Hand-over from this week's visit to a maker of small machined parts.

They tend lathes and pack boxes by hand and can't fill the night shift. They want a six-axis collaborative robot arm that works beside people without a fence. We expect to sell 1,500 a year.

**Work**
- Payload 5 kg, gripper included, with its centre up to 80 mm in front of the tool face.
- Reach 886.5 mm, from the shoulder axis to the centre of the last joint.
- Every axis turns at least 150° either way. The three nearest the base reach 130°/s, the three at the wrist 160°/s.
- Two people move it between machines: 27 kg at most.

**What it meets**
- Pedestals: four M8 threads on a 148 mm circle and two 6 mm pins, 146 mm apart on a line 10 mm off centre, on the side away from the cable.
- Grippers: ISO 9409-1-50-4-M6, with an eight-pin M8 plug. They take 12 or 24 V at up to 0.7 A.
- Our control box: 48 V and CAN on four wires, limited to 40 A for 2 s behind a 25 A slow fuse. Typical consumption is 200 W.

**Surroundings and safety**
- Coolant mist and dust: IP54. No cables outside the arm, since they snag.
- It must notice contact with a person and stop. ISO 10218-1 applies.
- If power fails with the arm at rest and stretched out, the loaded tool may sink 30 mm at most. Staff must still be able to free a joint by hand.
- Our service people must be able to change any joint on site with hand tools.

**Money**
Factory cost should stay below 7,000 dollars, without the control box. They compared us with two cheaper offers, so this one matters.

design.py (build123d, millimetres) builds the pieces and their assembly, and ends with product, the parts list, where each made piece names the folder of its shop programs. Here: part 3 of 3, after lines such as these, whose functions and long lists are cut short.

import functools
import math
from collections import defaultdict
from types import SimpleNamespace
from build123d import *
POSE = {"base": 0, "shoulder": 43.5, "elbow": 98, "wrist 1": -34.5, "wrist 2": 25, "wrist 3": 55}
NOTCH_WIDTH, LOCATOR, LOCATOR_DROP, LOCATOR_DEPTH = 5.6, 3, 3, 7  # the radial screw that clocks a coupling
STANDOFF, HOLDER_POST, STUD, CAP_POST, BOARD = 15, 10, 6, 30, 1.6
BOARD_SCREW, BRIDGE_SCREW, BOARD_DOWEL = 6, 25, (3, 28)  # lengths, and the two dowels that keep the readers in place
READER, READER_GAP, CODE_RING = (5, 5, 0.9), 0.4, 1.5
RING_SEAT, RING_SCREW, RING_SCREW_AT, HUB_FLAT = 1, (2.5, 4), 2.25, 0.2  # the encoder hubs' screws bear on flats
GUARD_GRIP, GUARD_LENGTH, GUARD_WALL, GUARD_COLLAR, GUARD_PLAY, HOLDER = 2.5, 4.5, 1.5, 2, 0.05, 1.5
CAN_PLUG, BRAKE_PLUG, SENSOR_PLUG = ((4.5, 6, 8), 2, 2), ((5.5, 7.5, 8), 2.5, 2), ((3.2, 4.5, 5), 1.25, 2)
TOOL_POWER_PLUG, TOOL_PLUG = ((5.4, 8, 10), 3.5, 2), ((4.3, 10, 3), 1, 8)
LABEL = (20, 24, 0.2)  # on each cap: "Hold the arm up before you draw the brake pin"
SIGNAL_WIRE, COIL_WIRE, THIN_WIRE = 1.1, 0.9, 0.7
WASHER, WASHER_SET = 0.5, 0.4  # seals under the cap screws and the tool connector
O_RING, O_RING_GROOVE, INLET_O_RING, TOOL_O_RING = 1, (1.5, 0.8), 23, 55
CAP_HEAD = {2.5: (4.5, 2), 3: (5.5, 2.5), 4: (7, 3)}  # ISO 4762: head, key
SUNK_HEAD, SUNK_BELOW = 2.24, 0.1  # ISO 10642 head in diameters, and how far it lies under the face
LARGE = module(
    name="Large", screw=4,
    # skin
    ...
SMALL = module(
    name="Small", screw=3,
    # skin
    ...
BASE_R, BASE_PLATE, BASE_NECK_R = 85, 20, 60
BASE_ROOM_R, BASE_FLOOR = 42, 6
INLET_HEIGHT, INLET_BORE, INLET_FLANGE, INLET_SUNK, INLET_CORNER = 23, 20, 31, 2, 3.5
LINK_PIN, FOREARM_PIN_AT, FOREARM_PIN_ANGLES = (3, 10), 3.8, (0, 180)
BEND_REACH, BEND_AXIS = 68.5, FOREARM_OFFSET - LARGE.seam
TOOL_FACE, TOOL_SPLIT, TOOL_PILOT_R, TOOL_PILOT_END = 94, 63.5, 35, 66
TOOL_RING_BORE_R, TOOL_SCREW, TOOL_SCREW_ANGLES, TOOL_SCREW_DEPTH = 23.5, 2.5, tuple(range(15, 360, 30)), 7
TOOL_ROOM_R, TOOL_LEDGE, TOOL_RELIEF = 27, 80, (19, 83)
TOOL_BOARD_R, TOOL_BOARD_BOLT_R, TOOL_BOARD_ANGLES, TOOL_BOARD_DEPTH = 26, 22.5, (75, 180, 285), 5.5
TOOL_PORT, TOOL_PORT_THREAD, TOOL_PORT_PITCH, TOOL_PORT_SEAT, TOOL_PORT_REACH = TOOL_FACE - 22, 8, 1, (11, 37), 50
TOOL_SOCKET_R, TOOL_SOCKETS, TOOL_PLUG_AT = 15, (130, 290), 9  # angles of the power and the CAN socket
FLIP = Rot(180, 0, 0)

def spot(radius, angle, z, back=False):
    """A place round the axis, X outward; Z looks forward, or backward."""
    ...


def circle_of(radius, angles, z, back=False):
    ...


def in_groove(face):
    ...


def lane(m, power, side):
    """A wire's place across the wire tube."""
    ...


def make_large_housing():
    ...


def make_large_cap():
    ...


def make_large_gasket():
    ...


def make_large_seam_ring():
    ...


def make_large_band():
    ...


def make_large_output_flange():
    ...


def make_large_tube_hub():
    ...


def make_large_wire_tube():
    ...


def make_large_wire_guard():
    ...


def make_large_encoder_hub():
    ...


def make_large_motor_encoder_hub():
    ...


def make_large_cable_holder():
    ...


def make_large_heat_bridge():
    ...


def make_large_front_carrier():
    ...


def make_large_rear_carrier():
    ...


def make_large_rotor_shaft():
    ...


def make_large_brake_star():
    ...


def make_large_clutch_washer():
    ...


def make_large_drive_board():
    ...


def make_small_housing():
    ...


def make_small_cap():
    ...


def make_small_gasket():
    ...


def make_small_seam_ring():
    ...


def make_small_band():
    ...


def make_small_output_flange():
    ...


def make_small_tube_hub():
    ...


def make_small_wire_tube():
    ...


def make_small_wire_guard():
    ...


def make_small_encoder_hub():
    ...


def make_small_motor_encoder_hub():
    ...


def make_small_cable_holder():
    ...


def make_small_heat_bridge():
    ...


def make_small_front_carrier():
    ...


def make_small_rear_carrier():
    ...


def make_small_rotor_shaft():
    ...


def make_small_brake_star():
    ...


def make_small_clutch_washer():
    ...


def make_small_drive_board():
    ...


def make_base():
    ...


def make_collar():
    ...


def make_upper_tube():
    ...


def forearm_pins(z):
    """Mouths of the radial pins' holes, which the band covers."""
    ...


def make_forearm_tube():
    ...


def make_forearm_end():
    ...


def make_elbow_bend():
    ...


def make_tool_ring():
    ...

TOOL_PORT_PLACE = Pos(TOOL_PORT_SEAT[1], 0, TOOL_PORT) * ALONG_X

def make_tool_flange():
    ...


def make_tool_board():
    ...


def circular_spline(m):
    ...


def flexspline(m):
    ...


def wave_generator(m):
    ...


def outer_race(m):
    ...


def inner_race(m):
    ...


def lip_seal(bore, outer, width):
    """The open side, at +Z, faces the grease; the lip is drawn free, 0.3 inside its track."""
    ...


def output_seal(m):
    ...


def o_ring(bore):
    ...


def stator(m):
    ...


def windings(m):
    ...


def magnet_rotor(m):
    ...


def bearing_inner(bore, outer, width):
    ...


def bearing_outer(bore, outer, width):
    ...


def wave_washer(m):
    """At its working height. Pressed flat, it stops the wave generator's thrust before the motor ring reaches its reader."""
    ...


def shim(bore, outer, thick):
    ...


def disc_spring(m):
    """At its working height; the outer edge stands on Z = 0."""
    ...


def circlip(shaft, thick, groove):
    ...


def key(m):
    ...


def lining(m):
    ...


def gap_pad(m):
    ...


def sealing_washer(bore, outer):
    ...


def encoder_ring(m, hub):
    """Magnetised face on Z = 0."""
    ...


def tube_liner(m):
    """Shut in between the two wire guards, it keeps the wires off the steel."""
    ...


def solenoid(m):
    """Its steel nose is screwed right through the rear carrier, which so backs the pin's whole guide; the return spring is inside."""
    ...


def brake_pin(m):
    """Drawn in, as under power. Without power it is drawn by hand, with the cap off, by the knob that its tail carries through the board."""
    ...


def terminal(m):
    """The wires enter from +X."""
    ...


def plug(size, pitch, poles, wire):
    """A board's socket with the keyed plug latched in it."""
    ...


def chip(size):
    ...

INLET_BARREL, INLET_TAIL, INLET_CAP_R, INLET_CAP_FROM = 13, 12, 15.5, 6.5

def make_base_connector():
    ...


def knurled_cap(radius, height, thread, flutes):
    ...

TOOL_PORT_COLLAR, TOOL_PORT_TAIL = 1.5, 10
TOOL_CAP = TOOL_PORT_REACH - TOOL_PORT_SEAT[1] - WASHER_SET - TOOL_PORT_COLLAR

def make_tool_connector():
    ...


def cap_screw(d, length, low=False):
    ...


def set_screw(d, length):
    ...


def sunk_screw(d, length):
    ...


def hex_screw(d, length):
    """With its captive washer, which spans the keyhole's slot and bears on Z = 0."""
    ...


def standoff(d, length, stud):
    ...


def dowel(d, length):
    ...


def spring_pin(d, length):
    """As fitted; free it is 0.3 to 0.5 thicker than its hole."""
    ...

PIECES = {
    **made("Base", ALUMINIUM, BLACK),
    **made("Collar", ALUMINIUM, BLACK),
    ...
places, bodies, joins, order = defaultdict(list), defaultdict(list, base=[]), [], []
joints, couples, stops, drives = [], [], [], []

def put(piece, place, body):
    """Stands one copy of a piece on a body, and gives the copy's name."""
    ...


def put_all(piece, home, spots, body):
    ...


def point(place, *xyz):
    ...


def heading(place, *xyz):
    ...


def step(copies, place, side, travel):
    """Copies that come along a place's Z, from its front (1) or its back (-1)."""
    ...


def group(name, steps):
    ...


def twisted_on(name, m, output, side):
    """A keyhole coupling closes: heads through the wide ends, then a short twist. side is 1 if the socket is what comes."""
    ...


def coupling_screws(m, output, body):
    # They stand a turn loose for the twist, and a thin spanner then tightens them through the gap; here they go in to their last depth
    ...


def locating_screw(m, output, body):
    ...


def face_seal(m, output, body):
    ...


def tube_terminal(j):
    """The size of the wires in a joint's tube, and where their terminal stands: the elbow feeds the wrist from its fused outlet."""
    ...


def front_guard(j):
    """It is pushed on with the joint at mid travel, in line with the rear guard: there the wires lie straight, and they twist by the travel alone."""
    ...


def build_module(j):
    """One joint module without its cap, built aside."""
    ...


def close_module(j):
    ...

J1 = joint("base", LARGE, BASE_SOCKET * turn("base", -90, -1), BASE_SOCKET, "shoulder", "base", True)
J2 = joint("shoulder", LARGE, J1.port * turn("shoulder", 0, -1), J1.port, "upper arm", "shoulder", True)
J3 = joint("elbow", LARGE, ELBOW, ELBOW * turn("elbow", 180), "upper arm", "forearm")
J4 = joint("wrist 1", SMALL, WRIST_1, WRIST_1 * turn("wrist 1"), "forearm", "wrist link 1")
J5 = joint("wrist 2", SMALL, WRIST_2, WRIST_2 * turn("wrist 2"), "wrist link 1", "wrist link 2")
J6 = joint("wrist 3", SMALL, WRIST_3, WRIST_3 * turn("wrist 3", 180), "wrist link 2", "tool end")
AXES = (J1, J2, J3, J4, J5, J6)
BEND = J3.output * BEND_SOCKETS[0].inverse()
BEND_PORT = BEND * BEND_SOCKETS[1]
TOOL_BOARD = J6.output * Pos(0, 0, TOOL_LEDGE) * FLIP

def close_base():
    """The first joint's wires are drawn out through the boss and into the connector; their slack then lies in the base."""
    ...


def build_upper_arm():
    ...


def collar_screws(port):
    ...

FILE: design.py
def build_forearm():
    tube = put("Forearm tube", BEND_PORT * Pos(0, 0, SMALL.nose) * FLIP, "forearm")
    steps = [{"put": [tube]}]
    for port in (BEND_PORT, J4.port):
        end, band, ring = (put(piece, port, "forearm") for piece in ("Forearm end", "Small band", "Small seam ring"))
        holes = [port * hole * Pos(0, 0, -0.3) for hole in forearm_pins(SMALL.nose - FOREARM_PIN_AT)]
        pins = [put("Link pin", hole, "forearm") for hole in holes]
        joins.extend([[end, tube, "glue"], *([pin, end, "press"] for pin in pins)])
        steps += [step(ring, port, 1, 40), step(end, port, 1, 40), *(step(pin, hole, 1, 12) for pin, hole in zip(pins, holes)),
                  {"put": [band], "in_place": "opened"}, face_seal(SMALL, port, "forearm")]  # the band is stretched open over lip and ring
    return group("forearm tube", steps)


def tool_plugs():
    """What stands on the tool board, in its own frame."""
    power, can = (spot(TOOL_SOCKET_R, -angle, BOARD) * Rot(0, 0, 90) for angle in TOOL_SOCKETS)
    return {"Tool power plug": power, "Signal plug": can, "Tool plug": Pos(TOOL_PLUG_AT, 0, BOARD) * Rot(0, 0, 180)}


def build_tool_end():
    home, body, port = J6.output, "tool end", J6.output * TOOL_PORT_PLACE * Pos(0, 0, WASHER_SET)
    board = put("Tool board", TOOL_BOARD, body)
    plugs = [put(piece, TOOL_BOARD * place, body) for piece, place in tool_plugs().items()]
    joins.extend([part, board, "solder"] for part in plugs)
    loaded = group("tool board", [{"put": [board]}, step(plugs, home, -1, 5)])
    return group(body, [
        {"put": [put("Tool flange", home, body)]}, step(loaded, home, -1, 30),
        step(put_all("Screw M2.5x6", TOOL_BOARD, circle_of(TOOL_BOARD_BOLT_R, TOOL_BOARD_ANGLES, BOARD), body), home, -1, 30),
        step(put("Tool connector washer", home * TOOL_PORT_PLACE, body), port, 1, 15),
        step(put("Tool connector", port, body), port, 1, 15), step(put("Tool connector cap", port * Pos(0, 0, TOOL_PORT_COLLAR), body), port, 1, 15),
        step(put("Tool O-ring", home * in_groove(Pos(0, 0, TOOL_PILOT_END)), body), home, -1, 10), step(put("Tool ring", home, body), home, -1, 10),
        step(put_all("Sunk screw M2.5x12", home, circle_of(SMALL.bolt_r, TOOL_SCREW_ANGLES, SMALL.face + SUNK_BELOW, True), body), home, -1, 25),
        coupling_screws(SMALL, home, body)])


def build_arm():
    modules = {j.name: build_module(j) for j in AXES}
    upper_arm, forearm, tool_end = build_upper_arm(), build_forearm(), build_tool_end()
    bend = group("elbow bend", [{"put": [put("Elbow bend", BEND, "forearm")]}, coupling_screws(LARGE, J3.output, "forearm"), coupling_screws(SMALL, BEND_PORT, "forearm")])
    wrists = [group(f"{j.name} with screws", [{"put": [modules[j.name]]}, coupling_screws(SMALL, j.port, j.fixed)]) for j in (J4, J5, J6)]
    order.append({"put": [put("Base", Location(), "base")]})
    # As a coupling closes, the wires are fed through the next side port's window with their CAN plug on, and drawn up at its open cap end.
    for j in (J1, J2):
        order.extend([coupling_screws(LARGE, j.output, j.driven), twisted_on(modules[j.name], LARGE, j.output, -1), locating_screw(LARGE, j.output, j.driven)])
    order.extend([step(upper_arm, J2.port, -1, 20), locating_screw(LARGE, J2.port, "upper arm"), *collar_screws(J2.port),
                  step(modules["elbow"], J3.port, 1, 20), locating_screw(LARGE, J3.port, "upper arm"), *collar_screws(J3.port),
                  twisted_on(bend, LARGE, J3.output, 1), locating_screw(LARGE, J3.output, "forearm"),
                  twisted_on(forearm, SMALL, BEND_PORT, -1), locating_screw(SMALL, BEND_PORT, "forearm")])
    for j, wrist in zip((J4, J5, J6), wrists):
        order.extend([twisted_on(wrist, SMALL, j.port, 1), locating_screw(SMALL, j.port, j.fixed)])
    order.extend([twisted_on(tool_end, SMALL, J6.output, 1), locating_screw(SMALL, J6.output, "tool end")])
    order.extend(close_base())
    for j in AXES:
        order.extend(close_module(j))


build_arm()

# ---------------------------------------------------------------- wires
# Colour, power or signal, and side: red +48 V, black 0 V, blue CAN high, white CAN low.
WIRES = (("red", True, 1), ("black", True, -1), ("blue", False, 1), ("white", False, -1))
AHEAD, BEHIND, INWARD, OUTWARD = (0, 0, 1), (0, 0, -1), (-1, 0, 0), (1, 0, 0)


def run(body, place, *stations):
    return [[body, point(place, *at), heading(place, *way)] for at, way in stations]


def backward(stations):
    return [[body, at, [-v for v in way]] for body, at, way in reversed(stations)]


def arch(start, end, bend=math.inf):
    """From one point toward the cap, and down again on another; it is a half circle, or flat where that would rise more than bend."""
    start, end = Vector(start), Vector(end)
    span, level = Vector(end.X - start.X, end.Y - start.Y), min(start.Z, end.Z)
    rise, way = min(span.length / 2, bend), span.normalized()
    crown = [Vector(start.X, start.Y, level - rise) + way * along for along in sorted({rise, span.length - rise})]
    return [(tuple(start), BEHIND), *((tuple(at), tuple(way)) for at in crown), (tuple(end), AHEAD)]


def tube_run(j, power, side):
    """From a drive board over the cable holder and forward through the wire tube, where the wires twist between the two guards."""
    m, (x, y), (size, (r, angle)) = j.m, lane(j.m, power, side), tube_terminal(j)
    mouth, bend = m.holder + GUARD_COLLAR - GUARD_LENGTH, 3 * size.wire
    if power:
        entry = (r - size.terminal[0] / 2, -side * size.terminal_pitch / 2, m.board_top - size.terminal_entry)
        stations = [(entry, INWARD), ((x + bend, y, mouth - bend), INWARD), ((x, y, mouth), AHEAD)]
    else:
        socket = Rot(0, 0, -angle) * spot(*m.can_sockets[1], m.board_top - CAN_PLUG[0][2])
        stations = arch(point(socket, 0, -side * CAN_PLUG[1] / 2), (x, y, mouth), 4 * SIGNAL_WIRE)
    return (run(j.fixed, j.housing * Rot(0, 0, angle), *stations, ((x, y, m.tube_back), AHEAD))
            + run(j.driven, j.housing * front_guard(j), ((x, y, 0), AHEAD), ((x, y, GUARD_LENGTH), AHEAD)))


def port_run(j, power, side, feeder=None):
    """From the side port through its window, along the motor sleeve and past the notches to the drive board.

    feeder is the joint whose output stands in the port. The free bend gives the 0.07 of wire that its full twist draws in.
    """
    m, (x, y) = j.m, lane(j.m, power, side)
    if feeder:
        x, y, _ = point(j.port.inverse() * feeder.housing * front_guard(feeder), x, y, 0)
    start, foot = m.floor - GUARD_LENGTH, m.way_r - 0.8 * m.wire
    stations = [((start, -y, -x), INWARD), ((foot + x, -y, foot - start), BEHIND)]
    if power:
        across, entry, level = side * m.terminal_pitch / 2, m.terminals[0][0] + m.terminal[0] / 2, m.board_top - m.terminal_entry
        stations += [((m.way_r, across, level + m.way_r - entry), BEHIND), ((entry, across, level), INWARD)]
    else:
        across, level = 2 - m.way[1] / 2 + 0.6 * side, m.board_top - CAN_PLUG[0][2]
        stations += [((m.way_r, across, m.carrier_back + 2), BEHIND),
                     *arch((m.way_r, across, level), point(spot(*m.can_sockets[0], level), 0, side * CAN_PLUG[1] / 2))]
    return run(j.fixed, j.housing, *(stations[1:] if feeder else stations))

def base_run(power, side):
    """From the first joint's front guard round a loop in the base, long enough to wire the connector outside, and on to its contacts."""
    x, y, top = point(J1.housing * front_guard(J1), *lane(LARGE, power, side), GUARD_LENGTH)
    r, z, tail = top - INLET_HEIGHT, INLET_HEIGHT + x, INLET_SUNK + INLET_TAIL - BASE_R
    return run("base", Location(), ((r, y, z), OUTWARD), ((2 * r - y, r, z), (0, 1, 0)), ((r, 2 * r - y, z), INWARD),
               ((-BASE_ROOM_R, -y, z), INWARD), ((tail, -math.copysign(3, y), INLET_HEIGHT + math.copysign(3, x)), INWARD))


def tool_run(power, side):
    """A loop in the tool ring, long enough to plug in before the tool end goes on."""
    y, ((_, _, height), pitch, _) = lane(SMALL, power, side)[1], TOOL_POWER_PLUG if power else CAN_PLUG
    ends = TOOL_SOCKETS[0 if power else 1]
    leaves, mouth, top, bend = ends + 110, SMALL.face + GUARD_LENGTH, TOOL_LEDGE - BOARD - height, 3.2 * SMALL.wire
    r, along = TOOL_SOCKET_R + side * pitch / 2, (0, -1, 0)
    stations = ((leaves, (bend + 1, y if power else -y, mouth + bend), OUTWARD), (leaves - 45, (r, 0, top - bend / 2), along),
                (ends, (r, bend, top - bend), along), (ends, (r, 0, top), AHEAD))
    return [run("tool end", J6.output * Rot(0, 0, angle), (at, way))[0] for angle, at, way in stations]


def harness(colour, power, side):
    """One conductor's seven lengths, from the base connector to the tool board."""
    tube, port = (lambda j: tube_run(j, power, side)), (lambda j, feeder=None: port_run(j, power, side, feeder))
    x, y, _ = point(BEND.inverse() * J3.housing * front_guard(J3), *lane(LARGE, power, side), 0)
    bend = run("forearm", BEND, ((BEND_AXIS, y, BEND_AXIS - x), OUTWARD))
    lengths = ((LARGE, backward(tube(J1) + base_run(power, side))), (LARGE, tube(J2) + port(J1, J2)), (LARGE, backward(port(J2)) + port(J3)),
               (SMALL, tube(J3) + bend + port(J4)), (SMALL, tube(J4) + port(J5, J4)), (SMALL, tube(J5) + port(J6, J5)),
               (SMALL, tube(J6) + tool_run(power, side)))
    return [{"d": m.wire if power else SIGNAL_WIRE, "finish": f"{colour} plastic", "through": stations} for m, stations in lengths]


def module_leads(j):
    """The motor's three phases and its thermistor's two leads pass outside the shroud; they and the brake coil's two go round the board's edge."""
    m, leads = j.m, []
    r, spacing = (m.shroud[1] + m.sleeve_bore_r) / 2, m.lead + THIN_WIRE + 0.1
    for d, ((_, _, height), pitch, poles), plug_r in ((m.lead, m.motor_plug, m.motor_plug_r), (THIN_WIRE, SENSOR_PLUG, m.sensor_plug_r)):
        for k in (pole - (poles - 1) / 2 for pole in range(poles)):
            y, edge, top = k * spacing, (m.carrier_r, k * m.lead_pitch), m.board_top - height
            leads.append((d, m.stage, [((r - m.lead / 3, y, m.stack_back - 0.9 * m.winding), BEHIND), ((r, y, m.shroud_front), BEHIND), ((r, y, m.sleeve_end), BEHIND),
                                       ((*edge, m.board_under), BEHIND), *arch((*edge, top), (plug_r, k * pitch, top))]))
    for side in (-0.5, 0.5):
        y, edge, level, top = side * BRAKE_PLUG[1], m.carrier_r + COIL_WIRE, m.carrier_back - 5, m.board_top - BRAKE_PLUG[0][2]
        leads.append((COIL_WIRE, m.pin_at[1], [((m.pin_at[0] + m.solenoid / 2 - 0.2, y, level), OUTWARD), ((edge - 4, y, level), OUTWARD), ((edge, y, level - 4), BEHIND),
                                               *arch((edge, y, top), (m.brake_socket_r, y, top))]))
    return [{"d": d, "finish": "black plastic", "through": run(j.fixed, j.housing * Rot(0, 0, angle), *stations)} for d, angle, stations in leads]


def tool_leads():
    """Eight cores from the tool connector to its plug on the tool board."""
    colours = ("white", "brown", "green", "yellow", "grey", "pink", "blue", "red")
    tail, top = TOOL_PORT_SEAT[1] + WASHER_SET - TOOL_PORT_TAIL, TOOL_LEDGE - BOARD - TOOL_PLUG[0][2]
    return [{"d": THIN_WIRE, "finish": f"{colour} plastic",
             "through": run("tool end", J6.output, ((tail, 0.75 * (k - 3.5), TOOL_PORT), INWARD), ((TOOL_PLUG_AT + 4, k - 3.5, top - 4), INWARD),
                            ((TOOL_PLUG_AT, k - 3.5, top), AHEAD))} for k, colour in enumerate(colours)]


def copies(name, piece):
    return [place * piece for place in places[name]]


if __name__ == "__main__":
    assembly = Compound(children=[
        *copies("Base", make_base()),  # Base
        *copies("Collar", make_collar()),  # Collar
        *copies("Upper tube", make_upper_tube()),  # Upper tube
        *copies("Elbow bend", make_elbow_bend()),  # Elbow bend
        *copies("Forearm end", make_forearm_end()),  # Forearm end
        *copies("Forearm tube", make_forearm_tube()),  # Forearm tube
        *copies("Tool ring", make_tool_ring()),  # Tool ring
        *copies("Tool flange", make_tool_flange()),  # Tool flange
        *copies("Tool board", make_tool_board()),  # Tool board
        *copies("Large housing", make_large_housing()),  # Large housing
        *copies("Large cap", make_large_cap()),  # Large cap
        *copies("Large gasket", make_large_gasket()),  # Large gasket
        *copies("Large seam ring", make_large_seam_ring()),  # Large seam ring
        *copies("Large band", make_large_band()),  # Large band
        *copies("Large output flange", make_large_output_flange()),  # Large output flange
        *copies("Large tube hub", make_large_tube_hub()),  # Large tube hub
        *copies("Large wire tube", make_large_wire_tube()),  # Large wire tube
        *copies("Large wire guard", make_large_wire_guard()),  # Large wire guard
        *copies("Large encoder hub", make_large_encoder_hub()),  # Large encoder hub
        *copies("Large motor encoder hub", make_large_motor_encoder_hub()),  # Large motor encoder hub
        *copies("Large cable holder", make_large_cable_holder()),  # Large cable holder
        *copies("Large heat bridge", make_large_heat_bridge()),  # Large heat bridge
        *copies("Large front carrier", make_large_front_carrier()),  # Large front carrier
        *copies("Large rear carrier", make_large_rear_carrier()),  # Large rear carrier
        *copies("Large rotor shaft", make_large_rotor_shaft()),  # Large rotor shaft
        *copies("Large brake star", make_large_brake_star()),  # Large brake star
        *copies("Large clutch washer", make_large_clutch_washer()),  # Large clutch washer
        *copies("Large drive board", make_large_drive_board()),  # Large drive board
        *copies("Large circular spline", circular_spline(LARGE)),  # Large circular spline
        *copies("Large flexspline", flexspline(LARGE)),  # Large flexspline
        *copies("Large wave generator", wave_generator(LARGE)),  # Large wave generator
        *copies("Large roller outer ring", outer_race(LARGE)),  # Large roller outer ring
        *copies("Large roller inner ring", inner_race(LARGE)),  # Large roller inner ring
        *copies("Large output seal", output_seal(LARGE)),  # Large output seal
        *copies("Large brim O-ring", o_ring(LARGE.o_rings[0])),  # Large brim O-ring
        *copies("Large spline O-ring", o_ring(LARGE.o_rings[1])),  # Large spline O-ring
        *copies("Large face O-ring", o_ring(LARGE.face_o_ring)),  # Large face O-ring
        *copies("Large stator", stator(LARGE)),  # Large stator
        *copies("Large windings", windings(LARGE)),  # Large windings
        *copies("Large rotor", magnet_rotor(LARGE)),  # Large rotor
        *copies("Large bearing inner ring", bearing_inner(*LARGE.bearing)),  # Large bearing inner ring
        *copies("Large bearing outer ring", bearing_outer(*LARGE.bearing)),  # Large bearing outer ring
        *copies("Large wave washer", wave_washer(LARGE)),  # Large wave washer
        *copies("Large bearing shim", shim(*LARGE.shim)),  # Large bearing shim
        *copies("Large clutch spring", disc_spring(LARGE)),  # Large clutch spring
        *copies("Large shaft seal", lip_seal(*LARGE.seal)),  # Large shaft seal
        *copies("Large key", key(LARGE)),  # Large key
        *copies("Large front circlip", circlip(*LARGE.cam_clip)),  # Large front circlip
        *copies("Large star circlip", circlip(*LARGE.star_clip)),  # Large star circlip
        *copies("Large clutch lining", lining(LARGE)),  # Large clutch lining
        *copies("Large sealing washer", sealing_washer(4, CAP_HEAD[4][0])),  # Large sealing washer
        *copies("Large tube bearing inner ring", bearing_inner(*LARGE.tube_bearing)),  # Large tube bearing inner ring
        *copies("Large tube bearing outer ring", bearing_outer(*LARGE.tube_bearing)),  # Large tube bearing outer ring
        *copies("Large tube seal", lip_seal(*LARGE.tube_seal)),  # Large tube seal
        *copies("Large brake solenoid", solenoid(LARGE)),  # Large brake solenoid
        *copies("Large brake pin", brake_pin(LARGE)),  # Large brake pin
        *copies("Large motor encoder ring", encoder_ring(LARGE, LARGE.motor_hub)),  # Large motor encoder ring
        *copies("Large output encoder ring", encoder_ring(LARGE, LARGE.output_hub)),  # Large output encoder ring
        *copies("Large tube liner", tube_liner(LARGE)),  # Large tube liner
        *copies("Large power terminal", terminal(LARGE)),  # Large power terminal
        *copies("Large motor plug", plug(*LARGE.motor_plug, LARGE.lead)),  # Large motor plug
        *copies("Large transistor", chip(LARGE.fet)),  # Large transistor
        *copies("Large gap pad", gap_pad(LARGE)),  # Large gap pad
        *copies("Large standoff", standoff(LARGE.board_screw, STANDOFF, STUD)),  # Large standoff
        *copies("Large holder post", standoff(LARGE.board_screw, HOLDER_POST, STUD)),  # Large holder post
        *copies("Large cap post", standoff(LARGE.screw, CAP_POST, LARGE.post_stud)),  # Large cap post
        *copies("Small housing", make_small_housing()),  # Small housing
        *copies("Small cap", make_small_cap()),  # Small cap
        *copies("Small gasket", make_small_gasket()),  # Small gasket
        *copies("Small seam ring", make_small_seam_ring()),  # Small seam ring
        *copies("Small band", make_small_band()),  # Small band
        *copies("Small output flange", make_small_output_flange()),  # Small output flange
        *copies("Small tube hub", make_small_tube_hub()),  # Small tube hub
        *copies("Small wire tube", make_small_wire_tube()),  # Small wire tube
        *copies("Small wire guard", make_small_wire_guard()),  # Small wire guard
        *copies("Small encoder hub", make_small_encoder_hub()),  # Small encoder hub
        *copies("Small motor encoder hub", make_small_motor_encoder_hub()),  # Small motor encoder hub
        *copies("Small cable holder", make_small_cable_holder()),  # Small cable holder
        *copies("Small heat bridge", make_small_heat_bridge()),  # Small heat bridge
        *copies("Small front carrier", make_small_front_carrier()),  # Small front carrier
        *copies("Small rear carrier", make_small_rear_carrier()),  # Small rear carrier
        *copies("Small rotor shaft", make_small_rotor_shaft()),  # Small rotor shaft
        *copies("Small brake star", make_small_brake_star()),  # Small brake star
        *copies("Small clutch washer", make_small_clutch_washer()),  # Small clutch washer
        *copies("Small drive board", make_small_drive_board()),  # Small drive board
        *copies("Small circular spline", circular_spline(SMALL)),  # Small circular spline
        *copies("Small flexspline", flexspline(SMALL)),  # Small flexspline
        *copies("Small wave generator", wave_generator(SMALL)),  # Small wave generator
        *copies("Small roller outer ring", outer_race(SMALL)),  # Small roller outer ring
        *copies("Small roller inner ring", inner_race(SMALL)),  # Small roller inner ring
        *copies("Small output seal", output_seal(SMALL)),  # Small output seal
        *copies("Small brim O-ring", o_ring(SMALL.o_rings[0])),  # Small brim O-ring
        *copies("Small spline O-ring", o_ring(SMALL.o_rings[1])),  # Small spline O-ring
        *copies("Small face O-ring", o_ring(SMALL.face_o_ring)),  # Small face O-ring
        *copies("Small stator", stator(SMALL)),  # Small stator
        *copies("Small windings", windings(SMALL)),  # Small windings
        *copies("Small rotor", magnet_rotor(SMALL)),  # Small rotor
        *copies("Small bearing inner ring", bearing_inner(*SMALL.bearing)),  # Small bearing inner ring
        *copies("Small bearing outer ring", bearing_outer(*SMALL.bearing)),  # Small bearing outer ring
        *copies("Small wave washer", wave_washer(SMALL)),  # Small wave washer
        *copies("Small bearing shim", shim(*SMALL.shim)),  # Small bearing shim
        *copies("Small clutch spring", disc_spring(SMALL)),  # Small clutch spring
        *copies("Small shaft seal", lip_seal(*SMALL.seal)),  # Small shaft seal
        *copies("Small key", key(SMALL)),  # Small key
        *copies("Small front circlip", circlip(*SMALL.cam_clip)),  # Small front circlip
        *copies("Small star circlip", circlip(*SMALL.star_clip)),  # Small star circlip
        *copies("Small clutch lining", lining(SMALL)),  # Small clutch lining
        *copies("Small sealing washer", sealing_washer(3, CAP_HEAD[3][0])),  # Small sealing washer
        *copies("Small tube bearing inner ring", bearing_inner(*SMALL.tube_bearing)),  # Small tube bearing inner ring
        *copies("Small tube bearing outer ring", bearing_outer(*SMALL.tube_bearing)),  # Small tube bearing outer ring
        *copies("Small tube seal", lip_seal(*SMALL.tube_seal)),  # Small tube seal
        *copies("Small brake solenoid", solenoid(SMALL)),  # Small brake solenoid
        *copies("Small brake pin", brake_pin(SMALL)),  # Small brake pin
        *copies("Small motor encoder ring", encoder_ring(SMALL, SMALL.motor_hub)),  # Small motor encoder ring
        *copies("Small output encoder ring", encoder_ring(SMALL, SMALL.output_hub)),  # Small output encoder ring
        *copies("Small tube liner", tube_liner(SMALL)),  # Small tube liner
        *copies("Small power terminal", terminal(SMALL)),  # Small power terminal
        *copies("Small motor plug", plug(*SMALL.motor_plug, SMALL.lead)),  # Small motor plug
        *copies("Small transistor", chip(SMALL.fet)),  # Small transistor
        *copies("Small gap pad", gap_pad(SMALL)),  # Small gap pad
        *copies("Small standoff", standoff(SMALL.board_screw, STANDOFF, STUD)),  # Small standoff
        *copies("Small holder post", standoff(SMALL.board_screw, HOLDER_POST, STUD)),  # Small holder post
        *copies("Small cap post", standoff(SMALL.screw, CAP_POST, SMALL.post_stud)),  # Small cap post
        *copies("Base seam ring", make_large_seam_ring()),  # Base seam ring
        *copies("Encoder reader", chip(READER)),  # Encoder reader
        *copies("Signal plug", plug(*CAN_PLUG, SIGNAL_WIRE)),  # Signal plug
        *copies("Brake plug", plug(*BRAKE_PLUG, COIL_WIRE)),  # Brake plug
        *copies("Thermistor plug", plug(*SENSOR_PLUG, THIN_WIRE)),  # Thermistor plug
        *copies("Tool power plug", plug(*TOOL_POWER_PLUG, SMALL.wire)),  # Tool power plug
        *copies("Tool plug", plug(*TOOL_PLUG, 0.6)),  # Tool plug
        *copies("Base connector", make_base_connector()),  # Base connector
        *copies("Base connector cap", knurled_cap(INLET_CAP_R, 8, INLET_BORE, 18)),  # Base connector cap
        *copies("Tool connector", make_tool_connector()),  # Tool connector
        *copies("Tool connector cap", knurled_cap(5.2, TOOL_CAP, TOOL_PORT_THREAD, 20)),  # Tool connector cap
        *copies("Base connector O-ring", o_ring(INLET_O_RING)),  # Base connector O-ring
        *copies("Tool O-ring", o_ring(TOOL_O_RING)),  # Tool O-ring
        *copies("Tool connector washer", sealing_washer(TOOL_PORT_THREAD, TOOL_PORT_THREAD + 2)),  # Tool connector washer
        *copies("Release label", chip(LABEL)),  # Release label
        *copies("Board dowel", dowel(*BOARD_DOWEL)),  # Board dowel
        *copies("Link pin", spring_pin(*LINK_PIN)),  # Link pin
        *copies("Locating screw", cap_screw(LOCATOR, 6, low=True)),  # Locating screw
        *copies("Set screw M2.5x4", set_screw(*RING_SCREW)),  # Set screw M2.5x4
        *copies("Screw M2.5x6", cap_screw(2.5, 6)),  # Screw M2.5x6
        *copies("Screw M2.5x12", cap_screw(2.5, 12)),  # Screw M2.5x12
        *copies("Screw M2.5x25", cap_screw(2.5, 25)),  # Screw M2.5x25
        *copies("Screw M3x6", cap_screw(3, 6)),  # Screw M3x6
        *copies("Screw M3x8", cap_screw(3, 8)),  # Screw M3x8
        *copies("Screw M3x12", cap_screw(3, 12)),  # Screw M3x12
        *copies("Screw M3x20", cap_screw(3, 20)),  # Screw M3x20
        *copies("Screw M3x25", cap_screw(3, 25)),  # Screw M3x25
        *copies("Screw M4x8", cap_screw(4, 8)),  # Screw M4x8
        *copies("Screw M4x16", cap_screw(4, 16)),  # Screw M4x16
        *copies("Screw M4x20", cap_screw(4, 20)),  # Screw M4x20
        *copies("Screw M4x25", cap_screw(4, 25)),  # Screw M4x25
        *copies("Screw M4x35", cap_screw(4, 35)),  # Screw M4x35
        *copies("Coupling screw M4", hex_screw(LARGE.screw, LARGE.bolt_length)),  # Coupling screw M4
        *copies("Coupling screw M3", hex_screw(SMALL.screw, SMALL.bolt_length)),  # Coupling screw M3
        *copies("Sunk screw M2.5x6", sunk_screw(2.5, 6)),  # Sunk screw M2.5x6
        *copies("Sunk screw M2.5x8", sunk_screw(2.5, 8)),  # Sunk screw M2.5x8
        *copies("Sunk screw M2.5x12", sunk_screw(2.5, 12)),  # Sunk screw M2.5x12
    ])

    product = {
        "name": "Six-axis collaborative robot arm, 5 kg",
        "yearly": 1500,
        "pieces": PIECES,
        "bodies": dict(bodies),
        "joins": joins,
        "joints": joints,
        "stops": stops,
        "couples": couples,
        "drives": drives,
        "tools": [{"on": "Tool flange-1", "at": point(J6.output, 0, 0, TOOL_FACE), "payload_kg": 5}],
        # Rails. 48 V: through the base connector from the control box, which limits it to 40 A for 2 s behind a 25 A slow fuse; 4 to 8 A at work.
        #   The box first charges the rail through 22 ohms and closes its contactor only above 40 V. It gives up after 0.2 s, so a swapped pair does no harm.
        #   All wires through the joints are fine-stranded torsion wire in ETFE; those for 48 V end in red and black ferrules, at terminals marked plus.
        #   The rail is chained from board to board on 2.5 mm2 and 41 A terminals to the elbow. There a 10 A slow fuse feeds the wrist (15 A peak)
        #   and the tool board's 10 A plug, on 0.75 mm2 wire that is sleeved to size in the elbow's guards. The tool board has its own 1 A fuse.
        #   On each drive board: 12 V 0.5 A for gate driver and brake and 5 V 0.2 A for the encoders (step-down converters), 3.3 V 0.07 A for logic.
        #   On the tool board: 3.3 V for logic, and from a converter of its own 0, 12 or 24 V at 0.8 A, which the controller switches off if it sags.
        # Earth: the box earths 0 V (PELV) and the connector's shell. From there the frame is bonded, for static and noise only, through
        #   the coupling screws, the preloaded roller bearings and the links' spring pins; each drive board is tied to it by 1 M and 10 nF.
        # Motors: each on its own board's three-phase bridge, by three leads and the motor plug; 20 A peak (large), 5 A peak (small).
        #   The gate driver trips on a short in any leg. One thermistor in the winding, on its own plug, and one at the bridge trip on heat.
        # Brakes: each coil on its board's low-side switch, by two leads and the brake plug; without power the spring sets the pin.
        # Encoders: both readers are soldered to their board, on the controller's SPI. The output ring gives the absolute angle at power-up;
        #   the joint is then positioned by the motor ring, whose errors the gear divides by its ratio.
        # Collisions are sensed by the phase shunts, each read through its own pair of Kelvin lines.
        # CAN: the blue and white pair, chained from the base connector over all six boards to the tool board, which terminates it.
        #   Each module keeps its onward wires, and their plugs stay on. The pair is twisted, but drawn side by side
        # Stop: at the buttons on control box and pendant the motors brake to rest; the box then cuts the 48 V rail, and all six pins set.
        #   The box's chopper lies on the arm's side of that contactor and takes the braking energy from 54 V. If the rail fails or passes 57 V,
        #   each board drops its pin, and the same line opens all six switches: the clutch alone brakes, and the coasting motor gives under 54 V.
        "cables": [*(length for wire in WIRES for length in harness(*wire)), *(lead for j in AXES for lead in module_leads(j)), *tool_leads()],
        "order": order,
        "show": [
            {"move": {"base": -40, "shoulder": -55, "elbow": -15, "wrist 1": -51, "wrist 2": 65, "wrist 3": -55}, "seconds": 1.3},
            {"move": {"shoulder": -75, "elbow": -5, "wrist 1": -21}, "seconds": 0.7},
            {"move": {"shoulder": -55, "elbow": -15, "wrist 1": -51}, "seconds": 0.6},
            {"move": {"base": 140, "wrist 3": 110}, "seconds": 1.9},
            {"move": {"shoulder": -75, "elbow": -5, "wrist 1": -21}, "seconds": 0.7},
            {"move": {name: 0 for name in POSE}, "seconds": 1.6},
        ],
        "stands": False,
        "mounted": ["Base-1"],
        "spec": {"grams": 24000, "volts": 48, "watts": 200, "ip": 54, "mates": [["Tool flange-1", "PCD 50"], ["Base-1", "PCD 148"]]},
    }
